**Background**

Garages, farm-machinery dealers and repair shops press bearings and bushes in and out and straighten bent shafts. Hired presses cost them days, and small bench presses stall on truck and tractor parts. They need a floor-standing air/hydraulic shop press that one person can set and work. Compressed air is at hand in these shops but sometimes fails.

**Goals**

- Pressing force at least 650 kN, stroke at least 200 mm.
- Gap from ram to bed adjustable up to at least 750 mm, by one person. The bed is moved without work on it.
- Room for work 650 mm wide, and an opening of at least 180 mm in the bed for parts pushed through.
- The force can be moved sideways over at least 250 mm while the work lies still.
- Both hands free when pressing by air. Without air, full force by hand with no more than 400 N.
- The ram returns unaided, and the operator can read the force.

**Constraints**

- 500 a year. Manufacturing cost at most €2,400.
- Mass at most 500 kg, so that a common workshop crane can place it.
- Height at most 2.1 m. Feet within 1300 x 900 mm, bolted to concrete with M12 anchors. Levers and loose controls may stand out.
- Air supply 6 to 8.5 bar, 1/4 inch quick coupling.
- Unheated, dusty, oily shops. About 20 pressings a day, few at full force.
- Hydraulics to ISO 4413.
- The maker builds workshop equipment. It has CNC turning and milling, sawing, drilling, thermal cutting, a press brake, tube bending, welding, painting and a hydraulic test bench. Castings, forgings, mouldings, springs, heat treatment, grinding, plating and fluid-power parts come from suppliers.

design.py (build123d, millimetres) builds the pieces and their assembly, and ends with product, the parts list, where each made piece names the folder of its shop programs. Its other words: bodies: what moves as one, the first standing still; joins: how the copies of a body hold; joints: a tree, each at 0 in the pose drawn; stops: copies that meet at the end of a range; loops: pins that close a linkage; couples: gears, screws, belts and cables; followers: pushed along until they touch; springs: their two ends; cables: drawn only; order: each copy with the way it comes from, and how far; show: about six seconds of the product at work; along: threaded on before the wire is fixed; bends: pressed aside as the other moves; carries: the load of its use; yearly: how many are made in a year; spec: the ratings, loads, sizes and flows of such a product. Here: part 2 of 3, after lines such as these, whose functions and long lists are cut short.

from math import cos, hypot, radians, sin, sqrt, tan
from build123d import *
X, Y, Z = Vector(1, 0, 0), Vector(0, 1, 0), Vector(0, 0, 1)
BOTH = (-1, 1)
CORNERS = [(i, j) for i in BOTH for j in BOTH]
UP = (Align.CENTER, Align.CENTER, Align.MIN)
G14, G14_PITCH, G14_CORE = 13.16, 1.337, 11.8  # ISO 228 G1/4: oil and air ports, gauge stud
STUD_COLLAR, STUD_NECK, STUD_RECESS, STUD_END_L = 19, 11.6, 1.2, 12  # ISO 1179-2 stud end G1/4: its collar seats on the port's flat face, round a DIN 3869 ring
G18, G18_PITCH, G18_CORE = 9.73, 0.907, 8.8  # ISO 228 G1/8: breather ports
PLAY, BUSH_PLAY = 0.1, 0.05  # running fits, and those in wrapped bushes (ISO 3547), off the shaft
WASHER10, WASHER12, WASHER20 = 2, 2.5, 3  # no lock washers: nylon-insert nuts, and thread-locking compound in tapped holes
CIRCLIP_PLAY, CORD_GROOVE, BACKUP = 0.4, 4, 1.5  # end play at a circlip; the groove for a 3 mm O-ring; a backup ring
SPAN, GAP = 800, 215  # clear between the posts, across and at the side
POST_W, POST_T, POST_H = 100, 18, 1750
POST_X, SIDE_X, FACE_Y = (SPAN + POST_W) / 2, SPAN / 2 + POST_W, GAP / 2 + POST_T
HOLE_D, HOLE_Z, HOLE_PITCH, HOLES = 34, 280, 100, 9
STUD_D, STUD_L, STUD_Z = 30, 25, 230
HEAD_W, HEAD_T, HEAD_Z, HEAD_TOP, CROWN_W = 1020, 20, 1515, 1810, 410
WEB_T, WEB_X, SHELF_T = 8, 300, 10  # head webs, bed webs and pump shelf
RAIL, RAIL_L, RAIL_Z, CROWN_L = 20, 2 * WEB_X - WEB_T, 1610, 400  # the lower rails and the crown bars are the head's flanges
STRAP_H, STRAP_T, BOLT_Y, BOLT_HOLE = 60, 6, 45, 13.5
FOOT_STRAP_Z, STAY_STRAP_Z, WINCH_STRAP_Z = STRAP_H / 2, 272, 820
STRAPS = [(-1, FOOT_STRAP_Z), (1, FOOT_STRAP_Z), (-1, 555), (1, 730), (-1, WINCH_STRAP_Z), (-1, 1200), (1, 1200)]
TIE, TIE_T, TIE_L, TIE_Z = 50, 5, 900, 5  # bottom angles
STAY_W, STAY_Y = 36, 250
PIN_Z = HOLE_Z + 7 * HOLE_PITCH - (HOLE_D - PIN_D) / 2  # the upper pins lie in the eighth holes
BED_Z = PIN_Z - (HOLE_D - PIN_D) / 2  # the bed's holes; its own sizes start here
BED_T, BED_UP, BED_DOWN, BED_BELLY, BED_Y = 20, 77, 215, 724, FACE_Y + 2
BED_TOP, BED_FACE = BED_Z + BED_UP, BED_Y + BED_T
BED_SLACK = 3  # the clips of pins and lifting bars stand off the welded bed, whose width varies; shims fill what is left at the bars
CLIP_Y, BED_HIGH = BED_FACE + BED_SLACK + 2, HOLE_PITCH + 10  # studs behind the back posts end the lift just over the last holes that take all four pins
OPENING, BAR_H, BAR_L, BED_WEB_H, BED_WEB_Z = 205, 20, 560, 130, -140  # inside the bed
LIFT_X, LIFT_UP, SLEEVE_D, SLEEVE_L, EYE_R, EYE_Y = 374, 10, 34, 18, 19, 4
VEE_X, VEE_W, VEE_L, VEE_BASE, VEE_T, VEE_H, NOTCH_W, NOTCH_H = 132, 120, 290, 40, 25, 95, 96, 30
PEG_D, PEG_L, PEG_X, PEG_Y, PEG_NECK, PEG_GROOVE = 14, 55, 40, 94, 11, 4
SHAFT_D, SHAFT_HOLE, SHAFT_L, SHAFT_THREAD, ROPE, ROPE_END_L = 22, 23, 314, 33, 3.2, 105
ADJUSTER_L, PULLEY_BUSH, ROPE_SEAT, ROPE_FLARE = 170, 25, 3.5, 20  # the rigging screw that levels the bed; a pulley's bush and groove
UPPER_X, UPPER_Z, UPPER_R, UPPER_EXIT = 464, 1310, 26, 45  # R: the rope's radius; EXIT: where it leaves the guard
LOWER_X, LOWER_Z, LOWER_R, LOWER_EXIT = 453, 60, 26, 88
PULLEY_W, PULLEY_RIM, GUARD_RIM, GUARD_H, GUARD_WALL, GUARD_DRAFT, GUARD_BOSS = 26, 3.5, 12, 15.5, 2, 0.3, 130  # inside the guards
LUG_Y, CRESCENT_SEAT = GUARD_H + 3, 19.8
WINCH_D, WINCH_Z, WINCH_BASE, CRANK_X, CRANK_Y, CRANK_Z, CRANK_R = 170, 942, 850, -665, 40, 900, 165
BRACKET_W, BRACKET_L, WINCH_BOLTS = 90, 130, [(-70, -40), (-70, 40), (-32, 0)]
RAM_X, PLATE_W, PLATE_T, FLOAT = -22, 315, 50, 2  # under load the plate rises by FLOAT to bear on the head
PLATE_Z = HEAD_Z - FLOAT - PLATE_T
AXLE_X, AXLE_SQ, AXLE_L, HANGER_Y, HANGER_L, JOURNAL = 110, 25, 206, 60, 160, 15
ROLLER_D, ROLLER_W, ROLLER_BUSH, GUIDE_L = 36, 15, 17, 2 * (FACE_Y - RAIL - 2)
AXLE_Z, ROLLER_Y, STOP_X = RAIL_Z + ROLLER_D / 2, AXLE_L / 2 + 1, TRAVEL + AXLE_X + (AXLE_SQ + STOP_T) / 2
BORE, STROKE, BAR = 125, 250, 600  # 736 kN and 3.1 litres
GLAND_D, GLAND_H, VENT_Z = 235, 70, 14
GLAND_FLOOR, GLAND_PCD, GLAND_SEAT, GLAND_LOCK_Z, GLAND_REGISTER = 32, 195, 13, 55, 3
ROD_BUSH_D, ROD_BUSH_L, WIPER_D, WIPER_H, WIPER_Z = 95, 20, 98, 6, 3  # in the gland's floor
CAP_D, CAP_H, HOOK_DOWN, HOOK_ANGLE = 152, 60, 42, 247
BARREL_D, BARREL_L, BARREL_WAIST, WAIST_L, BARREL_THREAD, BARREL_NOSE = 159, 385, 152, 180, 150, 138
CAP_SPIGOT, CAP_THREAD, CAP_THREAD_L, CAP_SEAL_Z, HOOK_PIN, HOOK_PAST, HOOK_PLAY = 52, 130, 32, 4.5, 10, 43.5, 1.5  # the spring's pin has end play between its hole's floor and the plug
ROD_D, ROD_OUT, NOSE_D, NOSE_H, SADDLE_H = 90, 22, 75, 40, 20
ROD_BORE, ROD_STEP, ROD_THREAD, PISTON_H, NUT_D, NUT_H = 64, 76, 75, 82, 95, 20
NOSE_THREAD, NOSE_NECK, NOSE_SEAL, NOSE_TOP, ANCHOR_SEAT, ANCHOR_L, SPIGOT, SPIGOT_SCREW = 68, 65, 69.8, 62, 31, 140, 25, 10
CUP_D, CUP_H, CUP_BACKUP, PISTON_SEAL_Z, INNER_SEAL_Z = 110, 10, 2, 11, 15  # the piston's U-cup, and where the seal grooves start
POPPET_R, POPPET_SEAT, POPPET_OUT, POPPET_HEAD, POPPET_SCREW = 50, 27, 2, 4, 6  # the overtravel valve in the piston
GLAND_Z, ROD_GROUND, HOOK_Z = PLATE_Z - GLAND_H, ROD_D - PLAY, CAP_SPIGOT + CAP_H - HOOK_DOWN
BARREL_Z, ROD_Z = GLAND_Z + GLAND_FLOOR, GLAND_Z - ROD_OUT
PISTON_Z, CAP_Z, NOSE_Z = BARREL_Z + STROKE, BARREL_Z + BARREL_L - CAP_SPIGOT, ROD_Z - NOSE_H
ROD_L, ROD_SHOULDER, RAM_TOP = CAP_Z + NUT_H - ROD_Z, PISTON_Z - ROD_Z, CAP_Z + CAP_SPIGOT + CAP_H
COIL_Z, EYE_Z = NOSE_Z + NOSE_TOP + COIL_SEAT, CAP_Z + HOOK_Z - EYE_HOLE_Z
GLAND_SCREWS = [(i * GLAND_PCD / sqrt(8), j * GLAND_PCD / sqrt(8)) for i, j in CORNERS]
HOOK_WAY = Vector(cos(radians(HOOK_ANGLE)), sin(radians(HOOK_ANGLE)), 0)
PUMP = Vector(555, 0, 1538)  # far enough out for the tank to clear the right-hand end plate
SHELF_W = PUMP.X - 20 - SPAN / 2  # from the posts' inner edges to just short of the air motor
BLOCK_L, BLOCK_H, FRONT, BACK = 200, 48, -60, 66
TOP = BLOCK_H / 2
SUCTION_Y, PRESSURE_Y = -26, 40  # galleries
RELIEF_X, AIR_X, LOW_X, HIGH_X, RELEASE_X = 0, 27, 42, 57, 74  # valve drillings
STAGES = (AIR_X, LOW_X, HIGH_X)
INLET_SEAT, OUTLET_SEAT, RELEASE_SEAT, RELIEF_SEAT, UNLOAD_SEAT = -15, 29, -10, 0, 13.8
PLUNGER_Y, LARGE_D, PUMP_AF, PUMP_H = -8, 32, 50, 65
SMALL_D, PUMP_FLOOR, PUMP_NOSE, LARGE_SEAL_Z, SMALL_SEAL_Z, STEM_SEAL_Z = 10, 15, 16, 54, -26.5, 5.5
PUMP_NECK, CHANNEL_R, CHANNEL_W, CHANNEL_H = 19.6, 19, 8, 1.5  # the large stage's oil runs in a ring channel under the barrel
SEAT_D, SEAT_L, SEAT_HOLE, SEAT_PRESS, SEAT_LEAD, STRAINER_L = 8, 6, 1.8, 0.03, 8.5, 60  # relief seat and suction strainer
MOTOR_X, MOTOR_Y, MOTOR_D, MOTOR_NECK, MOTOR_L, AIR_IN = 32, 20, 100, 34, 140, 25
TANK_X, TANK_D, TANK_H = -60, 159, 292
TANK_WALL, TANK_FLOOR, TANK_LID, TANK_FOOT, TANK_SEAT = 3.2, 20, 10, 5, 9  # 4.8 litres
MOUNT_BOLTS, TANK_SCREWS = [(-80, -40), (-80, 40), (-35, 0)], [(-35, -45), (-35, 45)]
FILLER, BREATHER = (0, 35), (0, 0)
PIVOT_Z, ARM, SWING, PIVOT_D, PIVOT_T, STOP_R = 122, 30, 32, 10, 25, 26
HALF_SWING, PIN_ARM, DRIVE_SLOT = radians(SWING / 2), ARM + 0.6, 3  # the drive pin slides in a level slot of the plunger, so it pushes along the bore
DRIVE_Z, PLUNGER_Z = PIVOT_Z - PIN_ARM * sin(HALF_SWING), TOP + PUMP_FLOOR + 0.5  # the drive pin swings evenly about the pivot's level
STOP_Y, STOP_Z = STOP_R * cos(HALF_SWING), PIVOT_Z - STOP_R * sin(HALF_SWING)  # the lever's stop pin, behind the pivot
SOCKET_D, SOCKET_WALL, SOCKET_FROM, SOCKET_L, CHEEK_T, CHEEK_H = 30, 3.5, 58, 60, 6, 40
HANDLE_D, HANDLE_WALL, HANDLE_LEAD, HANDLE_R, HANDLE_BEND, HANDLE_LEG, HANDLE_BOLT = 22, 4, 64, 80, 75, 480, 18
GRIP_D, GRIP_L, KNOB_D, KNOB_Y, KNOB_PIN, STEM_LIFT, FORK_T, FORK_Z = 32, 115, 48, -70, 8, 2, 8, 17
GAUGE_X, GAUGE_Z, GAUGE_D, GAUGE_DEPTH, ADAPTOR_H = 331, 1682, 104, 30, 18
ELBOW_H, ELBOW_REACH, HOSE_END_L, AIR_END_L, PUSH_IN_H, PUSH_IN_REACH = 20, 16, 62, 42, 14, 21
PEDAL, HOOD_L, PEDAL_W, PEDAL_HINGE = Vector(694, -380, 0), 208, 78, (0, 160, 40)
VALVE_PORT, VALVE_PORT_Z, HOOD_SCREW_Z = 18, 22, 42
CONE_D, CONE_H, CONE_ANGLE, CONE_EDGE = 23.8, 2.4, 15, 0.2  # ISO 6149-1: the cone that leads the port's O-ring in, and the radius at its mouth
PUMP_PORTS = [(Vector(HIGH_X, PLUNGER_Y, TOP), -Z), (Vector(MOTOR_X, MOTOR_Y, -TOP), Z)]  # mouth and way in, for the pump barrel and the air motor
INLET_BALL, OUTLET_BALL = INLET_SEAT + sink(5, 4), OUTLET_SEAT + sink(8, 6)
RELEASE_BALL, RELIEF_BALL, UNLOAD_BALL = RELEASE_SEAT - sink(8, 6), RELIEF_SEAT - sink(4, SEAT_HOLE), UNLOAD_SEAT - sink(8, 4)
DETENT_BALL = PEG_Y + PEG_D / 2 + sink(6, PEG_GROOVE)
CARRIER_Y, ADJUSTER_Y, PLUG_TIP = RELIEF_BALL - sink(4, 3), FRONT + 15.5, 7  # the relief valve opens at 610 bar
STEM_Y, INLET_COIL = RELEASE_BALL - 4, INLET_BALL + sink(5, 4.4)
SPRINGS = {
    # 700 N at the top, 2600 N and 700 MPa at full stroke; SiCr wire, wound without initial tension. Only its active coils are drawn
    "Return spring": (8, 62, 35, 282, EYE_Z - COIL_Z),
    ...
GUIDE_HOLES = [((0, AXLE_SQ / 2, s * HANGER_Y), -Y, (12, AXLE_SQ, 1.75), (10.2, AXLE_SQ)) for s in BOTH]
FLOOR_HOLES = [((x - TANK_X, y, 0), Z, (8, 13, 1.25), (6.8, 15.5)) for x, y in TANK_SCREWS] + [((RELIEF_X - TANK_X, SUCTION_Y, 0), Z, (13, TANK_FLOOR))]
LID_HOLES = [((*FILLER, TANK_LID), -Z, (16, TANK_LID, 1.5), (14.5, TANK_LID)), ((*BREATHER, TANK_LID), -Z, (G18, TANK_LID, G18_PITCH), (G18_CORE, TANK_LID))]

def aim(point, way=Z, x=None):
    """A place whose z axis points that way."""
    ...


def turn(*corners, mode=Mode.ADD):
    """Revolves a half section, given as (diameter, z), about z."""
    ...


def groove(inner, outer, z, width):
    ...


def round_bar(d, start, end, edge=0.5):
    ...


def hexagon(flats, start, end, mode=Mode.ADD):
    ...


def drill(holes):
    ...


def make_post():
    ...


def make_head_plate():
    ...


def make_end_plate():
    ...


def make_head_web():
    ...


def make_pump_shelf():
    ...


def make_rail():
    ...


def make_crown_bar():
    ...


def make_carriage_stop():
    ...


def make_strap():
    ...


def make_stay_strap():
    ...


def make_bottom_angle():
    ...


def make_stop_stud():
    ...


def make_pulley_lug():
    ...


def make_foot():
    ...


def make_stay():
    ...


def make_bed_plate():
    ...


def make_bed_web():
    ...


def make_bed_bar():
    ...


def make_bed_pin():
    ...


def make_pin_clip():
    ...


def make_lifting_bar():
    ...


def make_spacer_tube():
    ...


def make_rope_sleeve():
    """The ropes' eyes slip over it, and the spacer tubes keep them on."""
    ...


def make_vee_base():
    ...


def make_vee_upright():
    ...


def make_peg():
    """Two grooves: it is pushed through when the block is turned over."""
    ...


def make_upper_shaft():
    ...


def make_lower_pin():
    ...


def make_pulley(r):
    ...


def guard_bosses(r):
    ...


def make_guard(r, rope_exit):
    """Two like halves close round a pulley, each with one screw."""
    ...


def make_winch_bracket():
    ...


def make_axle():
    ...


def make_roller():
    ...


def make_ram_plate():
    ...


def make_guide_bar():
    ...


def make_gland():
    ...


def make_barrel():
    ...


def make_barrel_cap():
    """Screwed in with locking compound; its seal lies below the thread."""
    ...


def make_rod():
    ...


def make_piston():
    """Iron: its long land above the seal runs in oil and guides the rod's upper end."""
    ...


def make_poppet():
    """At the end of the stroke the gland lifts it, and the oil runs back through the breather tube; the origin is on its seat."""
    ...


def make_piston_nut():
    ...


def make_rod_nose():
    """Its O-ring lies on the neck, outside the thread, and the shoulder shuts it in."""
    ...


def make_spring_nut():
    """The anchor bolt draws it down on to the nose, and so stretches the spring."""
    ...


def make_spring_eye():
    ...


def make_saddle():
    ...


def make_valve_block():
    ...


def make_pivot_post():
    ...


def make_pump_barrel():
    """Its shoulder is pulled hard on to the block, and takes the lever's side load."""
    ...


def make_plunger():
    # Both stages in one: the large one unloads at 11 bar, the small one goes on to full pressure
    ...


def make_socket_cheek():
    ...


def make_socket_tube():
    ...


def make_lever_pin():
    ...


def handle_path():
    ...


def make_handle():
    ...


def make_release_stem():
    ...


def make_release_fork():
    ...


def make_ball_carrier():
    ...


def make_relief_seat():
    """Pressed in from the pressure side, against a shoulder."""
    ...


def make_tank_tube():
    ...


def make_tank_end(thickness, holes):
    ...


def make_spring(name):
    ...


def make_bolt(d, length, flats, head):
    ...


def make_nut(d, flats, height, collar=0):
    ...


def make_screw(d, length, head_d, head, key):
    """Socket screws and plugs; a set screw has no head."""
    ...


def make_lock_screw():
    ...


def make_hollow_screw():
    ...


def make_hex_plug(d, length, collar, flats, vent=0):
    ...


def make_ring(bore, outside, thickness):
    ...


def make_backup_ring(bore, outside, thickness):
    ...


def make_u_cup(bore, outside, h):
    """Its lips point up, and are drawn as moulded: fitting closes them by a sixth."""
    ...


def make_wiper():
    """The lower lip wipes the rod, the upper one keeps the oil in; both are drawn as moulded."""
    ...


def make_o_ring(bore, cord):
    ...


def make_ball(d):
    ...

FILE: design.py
def make_dowel(d, length):
    with BuildPart() as dowel:
        round_bar(d, 0, length, d / 15)
        drill([((0, 0, length), -Z, (6, 12))])  # M6, to draw it out
    return dowel.part


def make_spring_pin(d, length):
    with BuildPart() as pin:
        round_bar(d, 0, length, d / 10)
        Hole(0.3 * d)
        Box(d, 0.12 * d, length, align=(Align.MIN, Align.CENTER, Align.MIN), mode=Mode.SUBTRACT)
    return pin.part

def make_circlip(seat, thickness, width):
    r, lug = seat / 2, 1.5 * width
    with BuildPart() as clip:
        with BuildSketch():
            with Locations((0, 0.2 * width)):
                Circle(r + 0.8 * width)
            with Locations((0, -r - lug / 4)):
                Rectangle(4 * width, 1.5 * lug)
                Rectangle(1.2 * width, 3 * lug, mode=Mode.SUBTRACT)
            Circle(r + lug, mode=Mode.INTERSECT)
            Circle(r, mode=Mode.SUBTRACT)
            with Locations(*[(s * 1.3 * width, -sqrt((r + lug / 2) ** 2 - (1.3 * width) ** 2)) for s in BOTH]):
                Circle(0.35 * width, mode=Mode.SUBTRACT)  # for the pliers
        extrude(amount=thickness)
    return clip.part


def make_crescent_clip():
    with BuildPart() as clip:
        with BuildSketch():
            with Locations((0, 0.8)):
                Circle(CRESCENT_SEAT / 2 + 2.4)
            Circle(CRESCENT_SEAT / 2, mode=Mode.SUBTRACT)
            Rectangle(0.9 * CRESCENT_SEAT, CRESCENT_SEAT, align=(Align.CENTER, Align.MAX), mode=Mode.SUBTRACT)
        extrude(amount=1.2)
    return clip.part


def stud_end():
    turn((0, -STUD_END_L), (G14 - 2, -STUD_END_L), (G14, 1 - STUD_END_L), (G14, -2), (STUD_NECK, -2), (STUD_NECK, STUD_RECESS), (16.6, STUD_RECESS), (16.6, 0), (STUD_COLLAR, 0), (STUD_COLLAR, 5), (0, 5))


def make_cap_plug():
    with BuildPart() as plug:
        stud_end()
        hexagon(6, -1, 5, Mode.SUBTRACT)
    return plug.part


def make_elbow():
    """The body swivels on its stud, so the hose can't slacken the joint."""
    with BuildPart() as elbow:
        with Locations((0, 0, 11)):
            Box(16, 16, ELBOW_H - 3, align=UP)
        fillet(elbow.edges().group_by(Axis.Z)[-1], 3)
        stud_end()
        hexagon(17, 5, 11)
        with Locations(aim((0, 0, ELBOW_H), X)):
            Cylinder(G14 / 2, ELBOW_REACH + 10, align=UP)
        drill([((0, 0, -STUD_END_L), Z, (7, STUD_END_L + ELBOW_H + 4)), ((ELBOW_REACH + 10, 0, ELBOW_H), -X, (6.5, ELBOW_REACH + 10))])
    return elbow.part


def make_strainer():
    """Its windows start 8 mm above the dirt on the tank's floor; their gauze isn't drawn."""
    with BuildPart() as strainer:
        turn((0, -8), (G18, -8), (G18, 0), (12, 0), (12, STRAINER_L - 5), (0, STRAINER_L - 5))
        hexagon(10, STRAINER_L - 5, STRAINER_L)
        drill([((0, 0, -8), Z, (7, STRAINER_L + 1))])
        with Locations((0, 0, STRAINER_L - 19)):
            Box(14, 5, 22, mode=Mode.SUBTRACT)
    return strainer.part


def make_hose_end():
    """Swivel nut and crimped ferrule."""
    with BuildPart() as end:
        hexagon(17, 0, 18)
        turn((0, 18), (13, 18), (13, 24), (20, 25), (20, HOSE_END_L - 1), (18, HOSE_END_L), (0, HOSE_END_L))
        drill([((0, 0, 0), Z, (G14, 10), (7, HOSE_END_L))])
    return end.part


def make_air_hose_end():
    with BuildPart() as end:
        hexagon(17, 2, 9)
        turn((0, -10), (G14, -10), (G14, 12), (17, 13), (17, AIR_END_L), (0, AIR_END_L))
        Hole(3)
    return end.part

def make_air_regulator():
    """Preset; its inlet is the 1/4 inch quick plug for the air supply."""
    with BuildPart() as regulator:
        turn((0, -10), (G14, -10), (G14, 8), (28, 8), (28, 50), (12, 50), (12, 78), (0, 78))
        Hole(3)
    return regulator.part


def make_push_in_elbow():
    with BuildPart() as elbow:
        hexagon(13, 0, 5)
        round_bar(G18, -6, 1)
        Cylinder(6, PUSH_IN_H, align=UP)
        with Locations(aim((0, 0, PUSH_IN_H), X)):
            Cylinder(6.2, PUSH_IN_REACH, align=UP)
            Sphere(6.4)
        drill([((0, 0, -6), Z, (4, PUSH_IN_H + 7)), ((PUSH_IN_REACH, 0, PUSH_IN_H), -X, (6, 16), (4.2, PUSH_IN_REACH))])
    return elbow.part


def make_rope_end():
    """Swaged eye with its sheath."""
    with BuildPart() as end:
        turn((0, EYE_R), (5, EYE_R), (5, 34), (11, 35), (11, 55), (20, 58), (20, 85), (9, ROPE_END_L), (0, ROPE_END_L))
        Torus(EYE_R + 0.5, 2.4, rotation=(90, 0, 0))
    return end.part


def make_rigging_screw():
    """Eye, body, lock nut and swaged stud."""
    with BuildPart() as screw:
        turn((0, EYE_R), (6, EYE_R), (6, 40), (11, 42), (11, 115), (6, 115), (6, 135), (7, 136), (7, ADJUSTER_L), (0, ADJUSTER_L))
        hexagon(10, 115, 120)
        with BuildSketch(Plane.XZ):
            Circle(EYE_R + 4)
            Circle(SLEEVE_D / 2 + PLAY, mode=Mode.SUBTRACT)
        extrude(amount=3, both=True)
    return screw.part


def make_grip():
    with BuildPart() as grip:
        turn((0, 0), (GRIP_D - 4, 0), (GRIP_D, 2), (GRIP_D, 8), (GRIP_D - 2, 10), (GRIP_D - 2, GRIP_L - 6), (GRIP_D + 2, GRIP_L - 4), (GRIP_D + 2, GRIP_L), (0, GRIP_L))
        with Locations((0, 0, 14)), PolarLocations(GRIP_D / 2 - 0.5, 10):
            Cylinder(1.5, GRIP_L - 24, align=UP, mode=Mode.SUBTRACT)
        drill([((0, 0, GRIP_L), -Z, (HANDLE_D - 1, GRIP_L - 4))])
    return grip.part


def make_knob():
    with BuildPart() as knob:
        turn((0, 0), (22, 0), (22, 14), (KNOB_D - 4, 14), (KNOB_D, 16), (KNOB_D, 36), (KNOB_D - 8, 40), (0, 40))
        with PolarLocations(KNOB_D / 2 + 5, 8):
            Hole(8)
        drill([((0, 0, 0), Z, (10, 25)), ((-11, 0, KNOB_PIN), X, (3, 22))])
    return knob.part


def make_gauge_adaptor():
    with BuildPart() as adaptor:
        hexagon(27, 0, ADAPTOR_H)
        turn((0, -55), (G14, -55), (G14, -42), (20, -42), (20, 0), (0, 0))
        drill([((0, 0, ADAPTOR_H), -Z, (G14, 14), (4, ADAPTOR_H + 55))])
    return adaptor.part


def make_gauge_case():
    d, face = GAUGE_D, 5 + GAUGE_DEPTH
    with BuildPart() as case:
        turn((0, -12.5), (G14, -12.5), (G14, 5), (d - 8, 5), (d - 4, 7), (d - 4, face - 10), (d, face - 10), (d, face - 2), (d - 3, face), (d - 5, face), (d - 5, face - 5), (0, face - 5))
        groove(0, d - 4, face - 2.5, 2)  # the bezel is rolled over the glass
        hexagon(17, 1, 5)
        drill([((0, 0, -12.5), Z, (3, 16))])
    return case.part


def make_gauge_dial():
    with BuildPart() as dial:
        Cylinder(GAUGE_D / 2 - 2.5, 1, align=UP)
        with Locations((0, 0, 1)):
            for radius, length, ticks in ((40, 7, 27), (29, 5, 25)):  # US and metric tons
                with PolarLocations(radius, ticks, -45, 270, endpoint=True):
                    Box(length, 0.9, 1, mode=Mode.SUBTRACT)
    return dial.part


def make_gauge_pointer():
    with BuildPart() as pointer:
        with BuildSketch():
            Polygon((-14, -4), (0, -1.5), (40, -0.5), (40, 0.5), (0, 1.5), (-14, 4), align=None)
            Circle(4)
        extrude(amount=1)
    return pointer.part


def make_gauge_glass():
    with BuildPart() as glass:
        Cylinder(GAUGE_D / 2 - 2, 2, align=UP)
    return glass.part


def make_air_motor():
    """With its own oil plunger and reversing valve."""
    low = -MOTOR_NECK - MOTOR_L
    with BuildPart() as motor:
        round_bar(MOTOR_D, low, -MOTOR_NECK, 1.5)
        groove(56, MOTOR_D - 8, -MOTOR_NECK - 3, 3)
        with Locations((0, 0, -MOTOR_NECK - 3)), PolarLocations(38, 4, 45):
            Cylinder(4, 4, align=UP)
        hexagon(46, -MOTOR_NECK, 7 - MOTOR_NECK)
        hexagon(34, -MOTOR_NECK, -6)
        turn((0, -6), (42, -6), (42, 0), (PUMP_NECK, 0), (PUMP_NECK, 3), (22, 3), (22, 12.5), (20, 13.5), (20, PUMP_NOSE), (0, PUMP_NOSE))
        drill([((0, 0, PUMP_NOSE), -Z, (8, 30)), ((AIR_IN, 0, low), Z, (G14, 13))])
    return motor.part

def make_winch_body():
    """Enclosed drum, 4 : 1 gears and load brake; the origin is on the bracket's corner."""
    drum, shaft = (0, WINCH_Z - WINCH_BASE), (CRANK_Y, CRANK_Z - WINCH_BASE)
    with BuildPart() as body:
        for start, end, circles in ((-62, 28, [(drum, WINCH_D / 2 - 3)]), (-107, -62, [(drum, WINCH_D / 2), (shaft, 44)]), (CRANK_X + SIDE_X + 2, -107, [(shaft, 33)])):
            with BuildSketch(Plane.YZ.offset(start)):
                for centre, r in circles:
                    with Locations(centre):
                        Circle(r)
            extrude(amount=end - start)
        with Locations((-BRACKET_W / 2, 0)):
            Box(BRACKET_W - 6, BRACKET_L - 20, 40, align=UP)
        with Locations((SIDE_X - UPPER_X - UPPER_R, -10, drum[1] + WINCH_D / 2)):
            Box(20, 70, 70, mode=Mode.SUBTRACT)  # the rope comes out here
        drill([((x, y, 0), Z, (10, 24)) for x, y in WINCH_BOLTS] + [((CRANK_X + SIDE_X + 2, *shaft), X, (16, 30))])
    return body.part


def make_winch_crank():
    with BuildPart() as crank:
        with BuildSketch():
            with Locations((CRANK_R / 2, 0)):
                SlotCenterToCenter(CRANK_R, 26)
        extrude(amount=6)
        round_bar(16 - PLAY, -30, 1)
        hexagon(17, 6, 14)
    return crank.part


def make_winch_grip():
    with BuildPart() as grip:
        turn((0, 0), (28, 0), (28, 5), (24, 7), (26, 55), (24, 100), (32, 103), (32, 110), (28, 112), (0, 112))
    return grip.part


def make_valve_hood():
    arches = [(0, 136, 116), (52, 136, 114), (85, 104, 104), (HOOD_L, 96, 100)]  # y, width, height
    with BuildPart() as hood:
        for wall, mode in ((0, Mode.ADD), (4, Mode.SUBTRACT)):
            for y, w, h in arches:
                with BuildSketch(Plane.XZ.offset(-min(y, HOOD_L - wall))) as arch:
                    Rectangle(w - 2 * wall, h - wall, align=(Align.CENTER, Align.MIN))
                    fillet(arch.vertices().group_by(Axis.Y)[-1], 30 - wall)
            loft(ruled=True, mode=mode)
        with BuildSketch(Plane.XY.offset(90)), Locations((0, 150)):
            SlotOverall(56, 24, rotation=90)  # window
        extrude(amount=20, mode=Mode.SUBTRACT)
        drill([((s * VALVE_PORT, HOOD_L, z), -Y, (d, 4)) for s in BOTH for z, d in ((VALVE_PORT_Z, 22), (HOOD_SCREW_Z, 4.5))])
    return hood.part


def make_valve_body():
    with BuildPart() as body:
        with Locations((0, 40)):
            Box(PEDAL_W, HOOD_L - 44, 8, align=(Align.CENTER, Align.MIN, Align.MIN))
        with Locations((0, HOOD_L - 4)):
            Box(PEDAL_W, 36, 50, align=(Align.CENTER, Align.MAX, Align.MIN))
        with Locations(aim(PEDAL_HINGE, X)):
            Cylinder(4, PEDAL_W - 10)
        with Locations((0, PEDAL_HINGE[1] + 4, PEDAL_HINGE[2] - 3)):
            Box(20, 12, 5)
        drill([((s * VALVE_PORT, HOOD_L - 4, VALVE_PORT_Z), -Y, (G14, 13)) for s in BOTH])  # regulator and air hose
        drill([((s * VALVE_PORT, HOOD_L - 4, HOOD_SCREW_Z), -Y, (4, 12)) for s in BOTH])
    return body.part


def make_valve_pedal():
    with BuildPart() as pedal:
        with BuildSketch(Plane.YZ):
            Polygon((40, 18), (44, 18), (44, 31), (154, 34), (165, 34), (165, 48), (40, 36), align=None)
        extrude(amount=PEDAL_W / 2, both=True)
        with Locations(aim((-26, 40, 25), -Y)):
            Cylinder(4.5, 3, align=UP)  # rivet head
        with Locations(aim(PEDAL_HINGE, X)):
            Cylinder(4.1, PEDAL_W - 9, mode=Mode.SUBTRACT)
        with Locations((0, PEDAL_HINGE[1] + 2, PEDAL_HINGE[2] - 4)):
            Box(22, 14, 12, mode=Mode.SUBTRACT)
    return pedal.part


# Places in the product
def ram(z, x=0, y=0):
    return Vector(RAM_X + x, y, z)


def pump(x, y, z=0):
    return PUMP + Vector(x, y, z)


def on_bed(x, y, z=0):
    return Vector(x, y, BED_TOP + z)


PINS = [(i * POST_X, PIN_Z - k * HOLE_PITCH) for i in BOTH for k in (0, 1)]
PEGS = [(v * VEE_X + i * PEG_X, j) for v in BOTH for i, j in CORNERS]
HANGERS = [(i * AXLE_X, j * HANGER_Y) for i, j in CORNERS]
UPPER = [(Vector(i * UPPER_X, 0, UPPER_Z), Z) for i in BOTH]  # pulley centre, and the side away from the rope's ends
LOWER = [(Vector(i * LOWER_X, 0, LOWER_Z), (i * X - Z).normalized()) for i in BOTH]
GUARDS = [aim(centre, j * Y, away.cross(j * Y)) for centre, away in UPPER + LOWER for j in BOTH]
EYES = [(Vector(i * LIFT_X, y, BED_Z + LIFT_UP), to) for i, y, to in (
    (-1, -EYE_Y, Vector(UPPER_R - UPPER_X, -EYE_Y, UPPER_Z)), (1, 0, Vector(UPPER_X - UPPER_R, 0, UPPER_Z)), (-1, EYE_Y, Vector(-LOWER_X - LOWER_R, EYE_Y, LOWER_Z)))]
EYES = [(eye, (to - eye).normalized()) for eye, to in EYES]
# M12 bolts: the face under the head, and the way the head looks
BOLTS = [(Vector(i * (SIDE_X + STRAP_T), j * BOLT_Y, FOOT_STRAP_Z), i * X) for i, j in CORNERS]
BOLTS += [(Vector(i * SIDE_X, j * y, z), -i * X) for y, z in ((STAY_Y, FOOT_STRAP_Z), (BOLT_Y, STAY_STRAP_Z)) for i, j in CORNERS]
BOLTS += [(Vector(-SIDE_X - STRAP_T, j * BOLT_Y, WINCH_STRAP_Z), -X) for j in BOTH]
LEVER_PINS = PIVOT, DRIVE, _ = [pump(HIGH_X, PLUNGER_Y + y, z) for y, z in ((ARM, PIVOT_Z), (ARM - PIN_ARM * cos(HALF_SWING), DRIVE_Z), (ARM + STOP_Y, STOP_Z))]
LEVER = aim(PIVOT, -X, -Y)
PLUNGER_AT, TANK_AT = pump(HIGH_X, PLUNGER_Y, PLUNGER_Z), pump(TANK_X, 0, TOP)
VALVE_PLUGS = [(pump(x, BACK), Y) for x in STAGES] + [(pump(HIGH_X, SUCTION_Y, -TOP), -Z)]
GALLERY_PLUGS = [(pump(BLOCK_L / 2, y), X) for y in (SUCTION_Y, PRESSURE_Y)]
ELBOWS = [(ram(RAM_TOP), Z, -X), (pump(RELEASE_X, BACK), Y, Z), (pump(RELIEF_X, BACK), Y, Z)]
HOOK_AT, POPPET_AT = ram(CAP_Z + HOOK_Z), ram(PISTON_Z + POPPET_SEAT, POPPET_R)
CAP_PORT = HOOK_AT + HOOK_WAY * (CAP_D / 2 - 6)
GAUGE_AT = Vector(GAUGE_X, -FACE_Y - HEAD_T, GAUGE_Z)
DIAL_AT = GAUGE_AT - Y * (ADAPTOR_H + GAUGE_DEPTH)
HOSE_ENDS = [(seat + way * ELBOW_H + out * ELBOW_REACH, out) for seat, way, out in ELBOWS] + [(GAUGE_AT + Y * 45, Y)]
AIR_ENDS = [(pump(MOTOR_X + AIR_IN, MOTOR_Y, -TOP - MOTOR_NECK - MOTOR_L), -Z), (PEDAL + Vector(VALVE_PORT, HOOD_L - 4, VALVE_PORT_Z), Y)]
BREATHERS = [(ram(GLAND_Z + VENT_Z, -GLAND_D / 2), -X, Z), (TANK_AT + Vector(*BREATHER, TANK_H), Z, -X)]
CIRCLIP_SEAT = CIRCLIP_PLAY + PLAY / 2
CRANK = aim((CRANK_X, CRANK_Y, CRANK_Z), -X, -Z)
HANGER_Z = AXLE_Z + AXLE_SQ / 2
HANGER_TOP = HANGER_Z + SPRINGS["Hanger spring"][4]

if __name__ == "__main__":
    post, head_plate, rail, strap, stay_strap, tie = make_post(), make_head_plate(), make_rail(), make_strap(), make_stay_strap(), make_bottom_angle()
    end_plate, crown_bar, stop, stud, lug, foot, stay = make_end_plate(), make_crown_bar(), make_carriage_stop(), make_stop_stud(), make_pulley_lug(), make_foot(), make_stay()
    bed_plate, bed_web, bed_bar, bed_pin, pin_clip = make_bed_plate(), make_bed_web(), make_bed_bar(), make_bed_pin(), make_pin_clip()
    lifting_bar, spacer, sleeve, rope_end = make_lifting_bar(), make_spacer_tube(), make_rope_sleeve(), make_rope_end()
    vee_base, vee_upright, peg = make_vee_base(), make_vee_upright(), make_peg()
    shaft, lower_pin, pulley = make_upper_shaft(), make_lower_pin(), make_pulley(UPPER_R)
    upper_guard, lower_guard = make_guard(UPPER_R, UPPER_EXIT), make_guard(LOWER_R, LOWER_EXIT)
    axle, roller, guide_bar, cheek, lever_pin = make_axle(), make_roller(), make_guide_bar(), make_socket_cheek(), make_lever_pin()
    spring = {name: make_spring(name) for name in SPRINGS}
    bolt12, washer12, nut12, bolt10, washer10 = make_bolt(12, 35, 18, 7.5), make_ring(13, 24, WASHER12), make_nut(12, 18, 10.8), make_bolt(10, 25, 16, 6.4), make_ring(10.5, 20, WASHER10)
    hanger_bolt, nut20, washer20, guard_screw = make_bolt(12, HANGER_L, 18, 7.5), make_nut(20, 30, 18), make_ring(21, 37, WASHER20), make_screw(2.9, 25, 5.5, 2.4, 1.5)
    lock_nut12, lock_nut20, lock_screw = make_nut(12, 18, 10.8, 14.4), make_nut(20, 30, 18, 24), make_lock_screw()
    gland_screw, tank_screw, detent_screw = make_screw(12, 70, 18, 12, 10), make_screw(8, 50, 13, 8, 6), make_screw(8, 8, 0, 0, 4)
    circlip22, circlip15, circlip10 = make_circlip(21, 1.2, 2.8), make_circlip(14.3, 1, 2.2), make_circlip(9.6, 1, 1.8)
    ball5, ball6, ball8 = make_ball(5), make_ball(6), make_ball(8)
    valve_plug, gallery_plug, passage_plug = make_screw(10, PLUG_TIP + 1, 14, 3, 5), make_hex_plug(10, PLUG_TIP + 1, 14, 10), make_screw(8, 8, 0, 0, 4)
    seal10, seal16, port_seal = make_ring(10.2, 14, 1), make_ring(16.2, 20, 1.5), make_o_ring(19.3, 2.2)
    elbow, hose_end, air_end, push_in = make_elbow(), make_hose_end(), make_air_hose_end(), make_push_in_elbow()
    pulley_bush, roller_bush = make_ring(SHAFT_D, PULLEY_BUSH, PULLEY_W - 1), make_ring(JOURNAL, ROLLER_BUSH, ROLLER_W)
    crescent, shims, stud_seal, grip_end = make_crescent_clip(), make_ring(SHAFT_D + PLAY, 30, BED_SLACK), make_ring(STUD_NECK, 16.5, 1.5), handle_path()
    assembly = Compound(children=[
        *[aim((i * POST_X, j * (FACE_Y - POST_T / 2), 0), -i * Y, i * X) * post for i, j in CORNERS],  # Post
        *[aim((0, j * (FACE_Y + HEAD_T / 2), HEAD_Z), -Y) * head_plate for j in BOTH],  # Head plate
        *[aim((x, 0, (HEAD_Z + POST_H) / 2), X) * end_plate for x in (WEB_T / 2 - SIDE_X, (SPAN + WEB_T) / 2)],  # End plate
        aim((WEB_X, 0, (HEAD_Z + POST_H) / 2), X) * make_head_web(),  # Head web-1
        aim(((SPAN + SHELF_W) / 2, 0, PUMP.Z - TOP - SHELF_T / 2)) * make_pump_shelf(),  # Pump shelf-1
        *[aim((0, j * (FACE_Y - RAIL / 2), z), X) * rail for z in (RAIL_Z - RAIL / 2, HEAD_Z + RAIL / 2) for j in BOTH],  # Rail
        *[aim((0, j * (FACE_Y - RAIL / 2), HEAD_TOP - RAIL / 2), X) * crown_bar for j in BOTH],  # Crown bar
        *[aim((i * STOP_X, j * (FACE_Y - 1.5 * RAIL), HEAD_Z + RAIL / 2), X) * stop for i, j in CORNERS],  # Carriage stop
        *[aim((i * (SIDE_X - STRAP_T / 2), 0, z), X) * strap for i, z in STRAPS],  # Strap
        *[aim((i * (SIDE_X + STRAP_T / 2), 0, STAY_STRAP_Z), X) * stay_strap for i in BOTH],  # Stay strap

        *[aim((0, j * GAP / 2, TIE_Z), -j * X, -j * Y) * tie for j in BOTH],  # Bottom angle
        *[aim((i * POST_X, j * FACE_Y, STUD_Z), j * Y) * stud for i, j in CORNERS],  # Stop stud
        *[aim((i * UPPER_X, FACE_Y, BED_TOP + BED_HIGH + STUD_D / 2), Y) * stud for i in BOTH],  # Stop stud
        *[aim((i * LOWER_X, j * (LUG_Y + STRAP_T / 2), LOWER_Z), -i * Y, i * X) * lug for i, j in CORNERS],  # Pulley lug
        *[aim((i * SIDE_X, 0, 0), -i * Y, i * X) * foot for i in BOTH],  # Foot
        *[aim((i * (SIDE_X + 1.5 * STRAP_T), j * (STAY_Y + BOLT_Y) / 2, (STAY_STRAP_Z + FOOT_STRAP_Z) / 2), X, (0, j * (BOLT_Y - STAY_Y), STAY_STRAP_Z - FOOT_STRAP_Z)) * stay for i, j in CORNERS],  # Stay
        *[aim(face, way) * bolt12 for face, way in BOLTS],  # Frame bolt
        *[aim(face - way * 2 * STRAP_T, -way) * washer12 for face, way in BOLTS],  # Frame washer
        *[aim(face - way * (2 * STRAP_T + WASHER12), -way) * lock_nut12 for face, way in BOLTS],  # Frame nut
        *[aim((0, j * (BED_Y + BED_T / 2), BED_Z), -Y) * bed_plate for j in BOTH],  # Bed plate
        *[aim(on_bed(i * WEB_X, 0, BED_WEB_Z), X) * bed_web for i in BOTH],  # Bed web
        *[aim(on_bed(0, j * (BED_Y + OPENING / 2) / 2, z), X) * bed_bar for z in (-BAR_H / 2, BAR_H / 2 - BED_UP - BED_DOWN) for j in BOTH],  # Bed bar
        *[aim((x, 0, z), Y) * bed_pin for x, z in PINS],  # Bed pin
        *[aim((x, j * CLIP_Y, z), Y * x / POST_X, Z) * pin_clip for j in BOTH for x, z in PINS],  # Pin clip
        *[aim((i * LIFT_X, 0, BED_Z + LIFT_UP), Y) * lifting_bar for i in BOTH],  # Lifting bar
        *[aim((i * LIFT_X, j * (SLEEVE_L / 2 + 0.25), BED_Z + LIFT_UP), j * Y) * spacer for i, j in CORNERS],  # Spacer tube
        *[aim((i * LIFT_X, 0, BED_Z + LIFT_UP), Y) * sleeve for i in BOTH],  # Rope sleeve
        *[aim(eye, way, way.cross(Y)) * rope_end for eye, way in EYES[:2]],  # Rope end
        aim(*EYES[2], EYES[2][1].cross(Y)) * make_rigging_screw(),  # Rigging screw-1
        *[aim((i * x, j * (y + CIRCLIP_SEAT), z), j * Y) * circlip22 for x, y, z in ((LIFT_X, BED_FACE + BED_SLACK, BED_Z + LIFT_UP), (LOWER_X, LUG_Y + STRAP_T, LOWER_Z)) for i, j in CORNERS],  # Shaft circlip
        *[aim((i * LIFT_X, j * BED_FACE, BED_Z + LIFT_UP), j * Y) * shims for i, j in CORNERS],  # Bar shim
        *[aim(on_bed(v * VEE_X, 0)) * vee_base for v in BOTH],  # Vee base
        *[aim(on_bed(v * VEE_X, 0, VEE_BASE), X) * vee_upright for v in BOTH],  # Vee upright
        *[aim(on_bed(x, j * PEG_Y, VEE_BASE), -Z) * peg for x, j in PEGS],  # Peg
        *[aim(on_bed(x, j * DETENT_BALL, VEE_BASE / 2)) * ball6 for x, j in PEGS],  # Detent ball
        *[aim(on_bed(x, j * (VEE_L / 2 - 8), VEE_BASE / 2), -j * Y) * spring["Detent spring"] for x, j in PEGS],  # Detent spring
        *[aim(on_bed(x, j * VEE_L / 2, VEE_BASE / 2), j * Y) * detent_screw for x, j in PEGS],  # Detent screw
        *[aim(centre, Y) * shaft for centre, _ in UPPER],  # Upper shaft
        *[aim((i * UPPER_X, j * (GUARD_H + CIRCLIP_SEAT), UPPER_Z), j * Y, j * -X) * crescent for i, j in CORNERS],  # Crescent circlip
        *[aim((i * UPPER_X, j * FACE_Y, UPPER_Z), j * Y) * washer20 for i, j in CORNERS],  # Shaft washer
        *[aim((i * UPPER_X, j * (FACE_Y + WASHER20), UPPER_Z), j * Y) * lock_nut20 for i, j in CORNERS],  # Shaft nut
        *[aim(centre, Y) * lower_pin for centre, _ in LOWER],  # Lower pin
        *[aim(centre, Y) * pulley for centre, _ in UPPER + LOWER],  # Pulley
        *[aim(centre - Y * (PULLEY_W - 1) / 2, Y) * pulley_bush for centre, _ in UPPER + LOWER],  # Pulley bush
        *[place * upper_guard for place in GUARDS[:4]],  # Upper guard
        *[place * lower_guard for place in GUARDS[4:]],  # Lower guard
        *[place * Pos(*guard_bosses(r)[1], GUARD_H) * guard_screw for place, r in zip(GUARDS, [UPPER_R] * 4 + [LOWER_R] * 4)],  # Guard screw
        aim((-SIDE_X, 0, WINCH_BASE), -Y, -X) * make_winch_bracket(),  # Winch bracket-1
        aim((-SIDE_X, 0, WINCH_BASE)) * make_winch_body(),  # Winch body-1
        CRANK * make_winch_crank(),  # Winch crank-1

        CRANK * Pos(CRANK_R, 0, 6) * make_winch_grip(),  # Winch grip-1
        *[aim((x - SIDE_X, y, WINCH_BASE - STRAP_T), -Z) * washer10 for x, y in WINCH_BOLTS],  # Mounting washer
        *[aim((x - SIDE_X, y, WINCH_BASE - STRAP_T - WASHER10), -Z) * bolt10 for x, y in WINCH_BOLTS],  # Mounting bolt
        *[aim(ram(AXLE_Z, i * AXLE_X), -Y) * axle for i in BOTH],  # Axle
        *[aim(ram(AXLE_Z, i * AXLE_X, j * ROLLER_Y), j * Y) * roller for i, j in CORNERS],  # Roller
        *[aim(ram(AXLE_Z, i * AXLE_X, j * ROLLER_Y), j * Y) * roller_bush for i, j in CORNERS],  # Roller bush
        *[aim(ram(AXLE_Z, i * AXLE_X, j * (ROLLER_Y + ROLLER_W + CIRCLIP_SEAT)), j * Y) * circlip15 for i, j in CORNERS],  # Roller circlip
        *[aim(ram(HANGER_Z, x, y)) * spring["Hanger spring"] for x, y in HANGERS],  # Hanger spring
        *[aim(ram(HANGER_TOP, x, y)) * washer12 for x, y in HANGERS],  # Hanger washer
        *[aim(ram(HANGER_TOP + WASHER12, x, y)) * hanger_bolt for x, y in HANGERS],  # Hanger bolt
        *[aim(ram(PLATE_Z + PLATE_T + AXLE_SQ, x, y)) * nut12 for x, y in HANGERS],  # Hanger nut
        aim(ram(PLATE_Z)) * make_ram_plate(),  # Ram plate-1
        *[aim(ram(PLATE_Z + PLATE_T + AXLE_SQ / 2, i * AXLE_X), -Y) * guide_bar for i in BOTH],  # Guide bar
        aim(ram(GLAND_Z)) * make_gland(),  # Gland-1
        *[aim(ram(GLAND_Z + GLAND_SEAT, x, y), -Z) * gland_screw for x, y in GLAND_SCREWS],  # Gland screw
        aim(ram(GLAND_Z + WIPER_Z)) * make_wiper(),  # Rod seal-1
        aim(ram(BARREL_Z - ROD_BUSH_L)) * make_ring(ROD_D, ROD_BUSH_D, ROD_BUSH_L),  # Rod bush-1
        aim(ram(BARREL_Z)) * make_barrel(),  # Barrel-1
        aim(ram(BARREL_Z + GLAND_REGISTER + 2.3 / 2)) * make_o_ring(139, 3),  # Gland seal-1
        aim(ram(CAP_Z), Z, HOOK_WAY) * make_barrel_cap(),  # Barrel cap-1
        aim(ram(CAP_Z + CAP_SEAL_Z + CORD_GROOVE / 2)) * make_o_ring(119.5, 3),  # Cap seal-1
        aim(ram(CAP_Z + CAP_SEAL_Z + CORD_GROOVE)) * make_backup_ring(120.3, BORE - PLAY, BACKUP),  # Cap backup ring-1
        aim(HOOK_AT - HOOK_WAY * (HOOK_PAST - HOOK_PLAY / 2), HOOK_WAY) * make_dowel(HOOK_PIN, 100),  # Upper spring pin-1
        aim(CAP_PORT, HOOK_WAY) * make_cap_plug(),  # Cap plug-1
        aim(ram(EYE_Z), Z, HOOK_WAY) * make_spring_eye(),  # Spring eye-1
        aim(ram(ROD_Z)) * make_rod(),  # Rod-1
        aim(ram(PISTON_Z)) * make_piston(),  # Piston-1
        aim(ram(PISTON_Z + INNER_SEAL_Z + BACKUP + CORD_GROOVE / 2)) * make_o_ring(70.5, 3),  # Piston inner seal-1
        aim(ram(PISTON_Z + INNER_SEAL_Z)) * make_backup_ring(71.3, ROD_STEP - PLAY, BACKUP),  # Inner backup ring-1
        aim(ram(PISTON_Z + PISTON_SEAL_Z + CUP_BACKUP)) * make_u_cup(CUP_D, BORE, CUP_H),  # Piston seal-1
        aim(ram(PISTON_Z + PISTON_SEAL_Z)) * make_backup_ring(CUP_D + PLAY, BORE - PLAY, CUP_BACKUP),  # Piston backup ring-1
        aim(POPPET_AT) * make_poppet(),  # Poppet-1
        aim(POPPET_AT + Z * POPPET_HEAD) * spring["Poppet spring"],  # Poppet spring-1
        aim(ram(PISTON_Z + PISTON_H - 1, POPPET_R)) * make_hollow_screw(),  # Poppet screw-1
        aim(ram(PISTON_Z + PISTON_H)) * make_piston_nut(),  # Piston nut-1
        *[aim(ram(z, 0, d / 2), Y) * lock_screw for d, z in ((ROD_THREAD, PISTON_Z + PISTON_H + NUT_H / 2), (BARREL_THREAD, GLAND_Z + GLAND_LOCK_Z))],  # Lock screw
        aim(ram(NOSE_Z)) * make_rod_nose(),  # Rod nose-1
        aim(ram(ROD_Z + 2.4)) * make_o_ring(64.5, 3),  # Nose seal-1
        aim(ram(NOSE_Z + NOSE_TOP)) * make_spring_nut(),  # Spring nut-1
        aim(ram(NOSE_Z + ANCHOR_SEAT - 1), -Z) * make_bolt(10, ANCHOR_L, 16, 6.4),  # Anchor bolt-1
        aim(ram(COIL_Z)) * spring["Return spring"],  # Return spring-1
        aim(ram(NOSE_Z)) * make_saddle(),  # Saddle-1
        aim(ram(NOSE_Z + SPIGOT_SCREW, 0, NOSE_D / 2 - 2), Y) * make_screw(8, 25, 0, 0, 4),  # Saddle screw-1
        aim(PUMP) * make_valve_block(),  # Valve block-1
        aim(pump(HIGH_X, PLUNGER_Y + ARM, TOP), X) * make_pivot_post(),  # Pivot post-1
        *[aim(pump(x, y, -TOP - SHELF_T), -Z) * washer10 for x, y in MOUNT_BOLTS],  # Mounting washer
        *[aim(pump(x, y, -TOP - SHELF_T - WASHER10), -Z) * bolt10 for x, y in MOUNT_BOLTS],  # Mounting bolt
        *[aim(pump(x, INLET_BALL)) * ball5 for x in STAGES],  # Inlet ball
        *[aim(pump(x, INLET_COIL), Y) * spring["Inlet spring"] for x in STAGES],  # Inlet spring
        *[aim(pump(x, OUTLET_BALL)) * ball8 for x in STAGES],  # Outlet ball
        aim(pump(HIGH_X, SUCTION_Y, UNLOAD_BALL)) * ball8,  # Unloading ball-1
        *[aim(pump(x, BACK - PLUG_TIP), -Y) * spring["Outlet spring"] for x in STAGES],  # Outlet spring
        aim(pump(HIGH_X, SUCTION_Y, PLUG_TIP - TOP)) * spring["Unloading spring"],  # Unloading spring-1
        *[aim(mouth, way) * seal10 for mouth, way in VALVE_PLUGS + GALLERY_PLUGS + [(ram(NOSE_Z + ANCHOR_SEAT), -Z)]],  # Plug seal
        *[aim(mouth + way, way) * valve_plug for mouth, way in VALVE_PLUGS],  # Valve plug
        *[aim(mouth + way, way) * gallery_plug for mouth, way in GALLERY_PLUGS],  # Gallery plug
        *[aim(pump(x, FRONT), -Y) * passage_plug for x in STAGES],  # Passage plug
        aim(pump(RELIEF_X, RELIEF_SEAT), Y) * make_relief_seat(),  # Relief seat-1
        aim(pump(RELIEF_X, RELIEF_BALL)) * make_ball(4),  # Relief ball-1
        aim(pump(RELIEF_X, CARRIER_Y), -Y) * make_ball_carrier(),  # Ball carrier-1
        aim(pump(RELIEF_X, CARRIER_Y - 3), -Y) * spring["Relief spring"],  # Relief spring-1
        aim(pump(RELIEF_X, ADJUSTER_Y), -Y) * make_screw(12, 10, 0, 0, 6),  # Relief screw-1
        aim(pump(RELIEF_X, FRONT), -Y) * seal16,  # Large plug seal-1
        aim(pump(RELIEF_X, FRONT - 1.5), -Y) * make_screw(16, 12, 21, 3, 8),  # Relief plug-1
        aim(pump(RELEASE_X, RELEASE_BALL)) * ball8,  # Release ball-1
        aim(pump(RELEASE_X, STEM_Y), -Y) * make_release_stem(),  # Release stem-1
        aim(pump(RELEASE_X, FRONT + STEM_LIFT + STEM_SEAL_Z - 2.8 / 2), -Y) * make_o_ring(10.3, 2),  # Stem seal-1
        aim(pump(RELEASE_X, FRONT), -Y) * make_release_fork(),  # Release fork-1
        aim(pump(RELEASE_X, FRONT - FORK_T, FORK_Z), -Y) * make_screw(6, 16, 10, 6, 5),  # Fork screw-1
        aim(pump(RELEASE_X, KNOB_Y), -Y) * make_knob(),  # Release knob-1
        aim(pump(RELEASE_X - 10, KNOB_Y - KNOB_PIN), X) * make_spring_pin(3, 20),  # Knob pin-1
        aim(pump(HIGH_X, PLUNGER_Y, TOP)) * make_pump_barrel(),  # Pump barrel-1

        aim(pump(HIGH_X, PLUNGER_Y, TOP - CHANNEL_H / 2)) * make_o_ring(42, 2),  # Pump barrel seal-1
        *[aim(PUMP + mouth + way * CONE_H / 2) * port_seal for mouth, way in PUMP_PORTS],  # Port seal
        aim(pump(HIGH_X, PLUNGER_Y, TOP + LARGE_SEAL_Z + CORD_GROOVE / 2)) * make_o_ring(31.5, 3),  # Large plunger seal-1
        aim(PLUNGER_AT) * make_plunger(),  # Plunger-1
        aim(PLUNGER_AT + Z * (SMALL_SEAL_Z + 1.6)) * make_o_ring(6.5, 2),  # Small plunger seal-1
        aim(PLUNGER_AT + Z * (SMALL_SEAL_Z + 2.8)) * make_backup_ring(6.7, SMALL_D - PLAY, 1.2),  # Plunger backup ring-1
        *[LEVER * Pos(0, 0, s * (SOCKET_D + CHEEK_T) / 2) * cheek for s in BOTH],  # Socket cheek
        LEVER * aim((SOCKET_FROM, 0, 0), X, -Z) * make_socket_tube(),  # Socket tube-1
        *[aim(centre, X) * lever_pin for centre in LEVER_PINS],  # Lever pin
        *[aim(centre + s * X * (SOCKET_D / 2 + CHEEK_T + CIRCLIP_SEAT), s * X) * circlip10 for centre in LEVER_PINS for s in BOTH],  # Lever circlip
        LEVER * make_handle(),  # Handle-1
        LEVER * aim((SOCKET_FROM + HANDLE_BOLT, SOCKET_D / 2, 0), Y) * make_bolt(6, 40, 10, 4),  # Handle bolt-1
        LEVER * aim((SOCKET_FROM + HANDLE_BOLT, -SOCKET_D / 2, 0), -Y) * make_nut(6, 10, 5.2, 7),  # Handle nut-1
        LEVER * aim(grip_end @ 1 + (grip_end % 1) * 4, -(grip_end % 1)) * make_grip(),  # Handle grip-1
        aim(pump(MOTOR_X, MOTOR_Y, -TOP)) * make_air_motor(),  # Air motor-1
        aim(TANK_AT) * make_tank_end(TANK_FLOOR, FLOOR_HOLES),  # Tank floor-1
        aim(TANK_AT + Z * TANK_FOOT) * make_tank_tube(),  # Tank tube-1
        aim(TANK_AT + Z * (TANK_H - TANK_LID)) * make_tank_end(TANK_LID, LID_HOLES),  # Tank lid-1
        aim(pump(RELIEF_X, SUCTION_Y, TOP - 0.8)) * make_o_ring(14, 2),  # Tank seal-1
        aim(pump(RELIEF_X, SUCTION_Y, TOP - 1.6)) * make_strainer(),  # Strainer-1
        *[aim(pump(x, y, TANK_SEAT - TOP), -Z) * tank_screw for x, y in TANK_SCREWS],  # Tank screw
        aim(TANK_AT + Vector(*FILLER, TANK_H)) * seal16,  # Large plug seal-2
        aim(TANK_AT + Vector(*FILLER, TANK_H + 1.5)) * make_hex_plug(16, 12, 21, 17, vent=2),  # Filler plug-1
        *[aim(seat, way, out) * elbow for seat, way, out in ELBOWS],  # Oil elbow
        *[aim(seat + way * STUD_RECESS, -way) * stud_seal for seat, way, *_ in ELBOWS + [(CAP_PORT, HOOK_WAY)]],  # Stud seal
        *[aim(rim, way) * hose_end for rim, way in HOSE_ENDS],  # Oil hose end
        *[aim(seat, way) * air_end for seat, way in AIR_ENDS],  # Air hose end
        aim(AIR_ENDS[1][0] - X * 2 * VALVE_PORT, Y) * make_air_regulator(),  # Air regulator-1
        *[aim(seat, way, out) * push_in for seat, way, out in BREATHERS],  # Breather elbow
        aim(GAUGE_AT, -Y) * make_gauge_adaptor(),  # Gauge adaptor-1
        aim(GAUGE_AT + Y * HEAD_T, Y) * nut20,  # Gauge nut-1
        aim(GAUGE_AT - Y * (ADAPTOR_H - 14), -Y) * make_ring(5, 11, 1.5),  # Gauge seal-1
        aim(GAUGE_AT - Y * ADAPTOR_H, -Y) * make_gauge_case(),  # Gauge case-1
        aim(DIAL_AT, -Y) * make_gauge_dial(),  # Gauge dial-1
        aim(DIAL_AT - Y * 1.1, -Y, -X - Z) * make_gauge_pointer(),  # Gauge pointer-1
        aim(DIAL_AT - Y * 2.5, -Y) * make_gauge_glass(),  # Gauge glass-1
        aim(PEDAL) * make_valve_body(),  # Foot valve body-1
        aim(PEDAL) * make_valve_hood(),  # Foot valve hood-1
        aim(PEDAL) * make_valve_pedal(),  # Foot valve pedal-1
        *[aim(PEDAL + Vector(s * VALVE_PORT, HOOD_L, HOOD_SCREW_Z), Y) * make_screw(4, 12, 7, 4, 3) for s in BOTH],  # Hood screw
    ])


def c(name, *numbers):
    """Names of copies: c("Post", 1, 3)."""
    return [f"{name}-{k}" for k in numbers or (1,)]


def every(name, count):
    return c(name, *range(1, count + 1))


def one(*names):
    return [f"{name}-1" for name in names]


def made(material, finish, *names, **more):
    return {name: {"folder": name.lower().replace(" ", "_"), "material": material, "finish": finish, **more} for name in names}


def unit(name, finish="zinc steel", *threads, material="steel", **more):
    return {"bought": name, "finish": finish, "material": material, **({"threads": list(threads)} if threads else {}), **more}


def thread(d, pitch, start, end, male=True):
    start, end = [(0, 0, p) if isinstance(p, (int, float)) else p for p in (start, end)]
    return {"male": male, "d": d, "pitch": pitch, "from": start, "to": end}


def put(copies, way=None, travel=60, **more):
    return {"put": copies, **({"from": way, "travel": travel} if way else {}), **more}

def each(copies, ways, travel=60):
    return [put([copy], way, travel) for copy, way in zip(copies, ways)]


def joint(name, kind, on, at, axis, span=None, **more):
    return {"name": name, "type": kind, "on": on, "moves": name, "at": at, "axis": axis, **({"range": span} if span else {}), **more}


def coil(copy, body, start, other, way):
    return {"copy": copy, "from": [body, start], "to": [other, start + way * SPRINGS[copy.rpartition("-")[0]][4]]}


def straight(body, start, other, end):
    way = (end - start).normalized()
    return [[body, start, way], [other, end, way]]


S355, C45, CRMO, FREE_CUTTING = "structural steel S355", "steel C45", "alloy steel 42CrMo4", "free-cutting steel 11SMnPb30"
LIGHT, DARK, BLACK = "#d2d2d2 paint", "#626262 paint", "blackened steel"
WINCH, GAUGE, FOOT_VALVE = "hand winch 250 kg, enclosed, load brake, 3.2 mm rope", "back-entry pressure gauge 100, 0 to 120 t (960 bar), G1/4", "air foot valve with hood, 3/2, spring return, G1/4, 10 bar"
THREADS = {
    "Gland": thread(BARREL_THREAD, 2, GLAND_FLOOR + GLAND_REGISTER + 6, GLAND_H, False), "Barrel cap": thread(CAP_THREAD, 2, CAP_SPIGOT - CAP_THREAD_L - 2.5, CAP_SPIGOT - 4),
    "Piston nut": thread(ROD_THREAD, 2, 0, NUT_H, False), "Rod nose": thread(NOSE_THREAD, 2, NOSE_H + 5, NOSE_TOP),
    "Pump barrel": thread(22, 1.5, -13.5, -3), "Release stem": thread(12, 1.5, STEM_Y - FRONT - STEM_LIFT - 23, STEM_Y - FRONT - STEM_LIFT - 11),
}
THREADS = {name: [t] for name, t in THREADS.items()} | {
    "Rod": [thread(ROD_THREAD, 2, ROD_SHOULDER + PISTON_H + 2, ROD_L), thread(NOSE_THREAD, 2, 4.5, 23, False)],
    "Barrel": [thread(BARREL_THREAD, 2, GLAND_REGISTER + 2.3, 40), thread(CAP_THREAD, 2, BARREL_L - CAP_THREAD_L, BARREL_L, False)],
    "Upper shaft": [thread(20, 2.5, s * (SHAFT_L / 2 - SHAFT_THREAD), s * SHAFT_L / 2) for s in BOTH],
    "Valve block": [thread(12, 1.5, (RELEASE_X, FRONT + 16, 0), (RELEASE_X, FRONT + 29, 0), False), thread(22, 1.5, (HIGH_X, PLUNGER_Y, TOP - CONE_H), (HIGH_X, PLUNGER_Y, TOP - 15), False)],
    "Guide bar": [thread(12, 1.75, mouth, way * AXLE_SQ + mouth, False) for mouth, way, *_ in GUIDE_HOLES],
}
PIECES = {
    **made(S355, LIGHT, "Post", "Head plate", "End plate", "Head web", "Pump shelf", "Rail", "Crown bar", "Carriage stop", "Strap", "Stay strap", "Bottom angle", "Stop stud", "Pulley lug",
           "Foot", "Stay", "Winch bracket", "Ram plate", "Guide bar", "Tank floor", "Tank tube", "Tank lid"),
    **made(S355, DARK, "Bed plate", "Bed web", "Bed bar"),
    **made(S355, BLACK, "Spacer tube", "Valve block", "Pivot post", "Socket tube"),
    **made(S355, "zinc steel", "Release fork"),
    **made("wear steel 450 HB", BLACK, "Socket cheek"),
    **made(CRMO, BLACK, "Vee base", "Vee upright"),
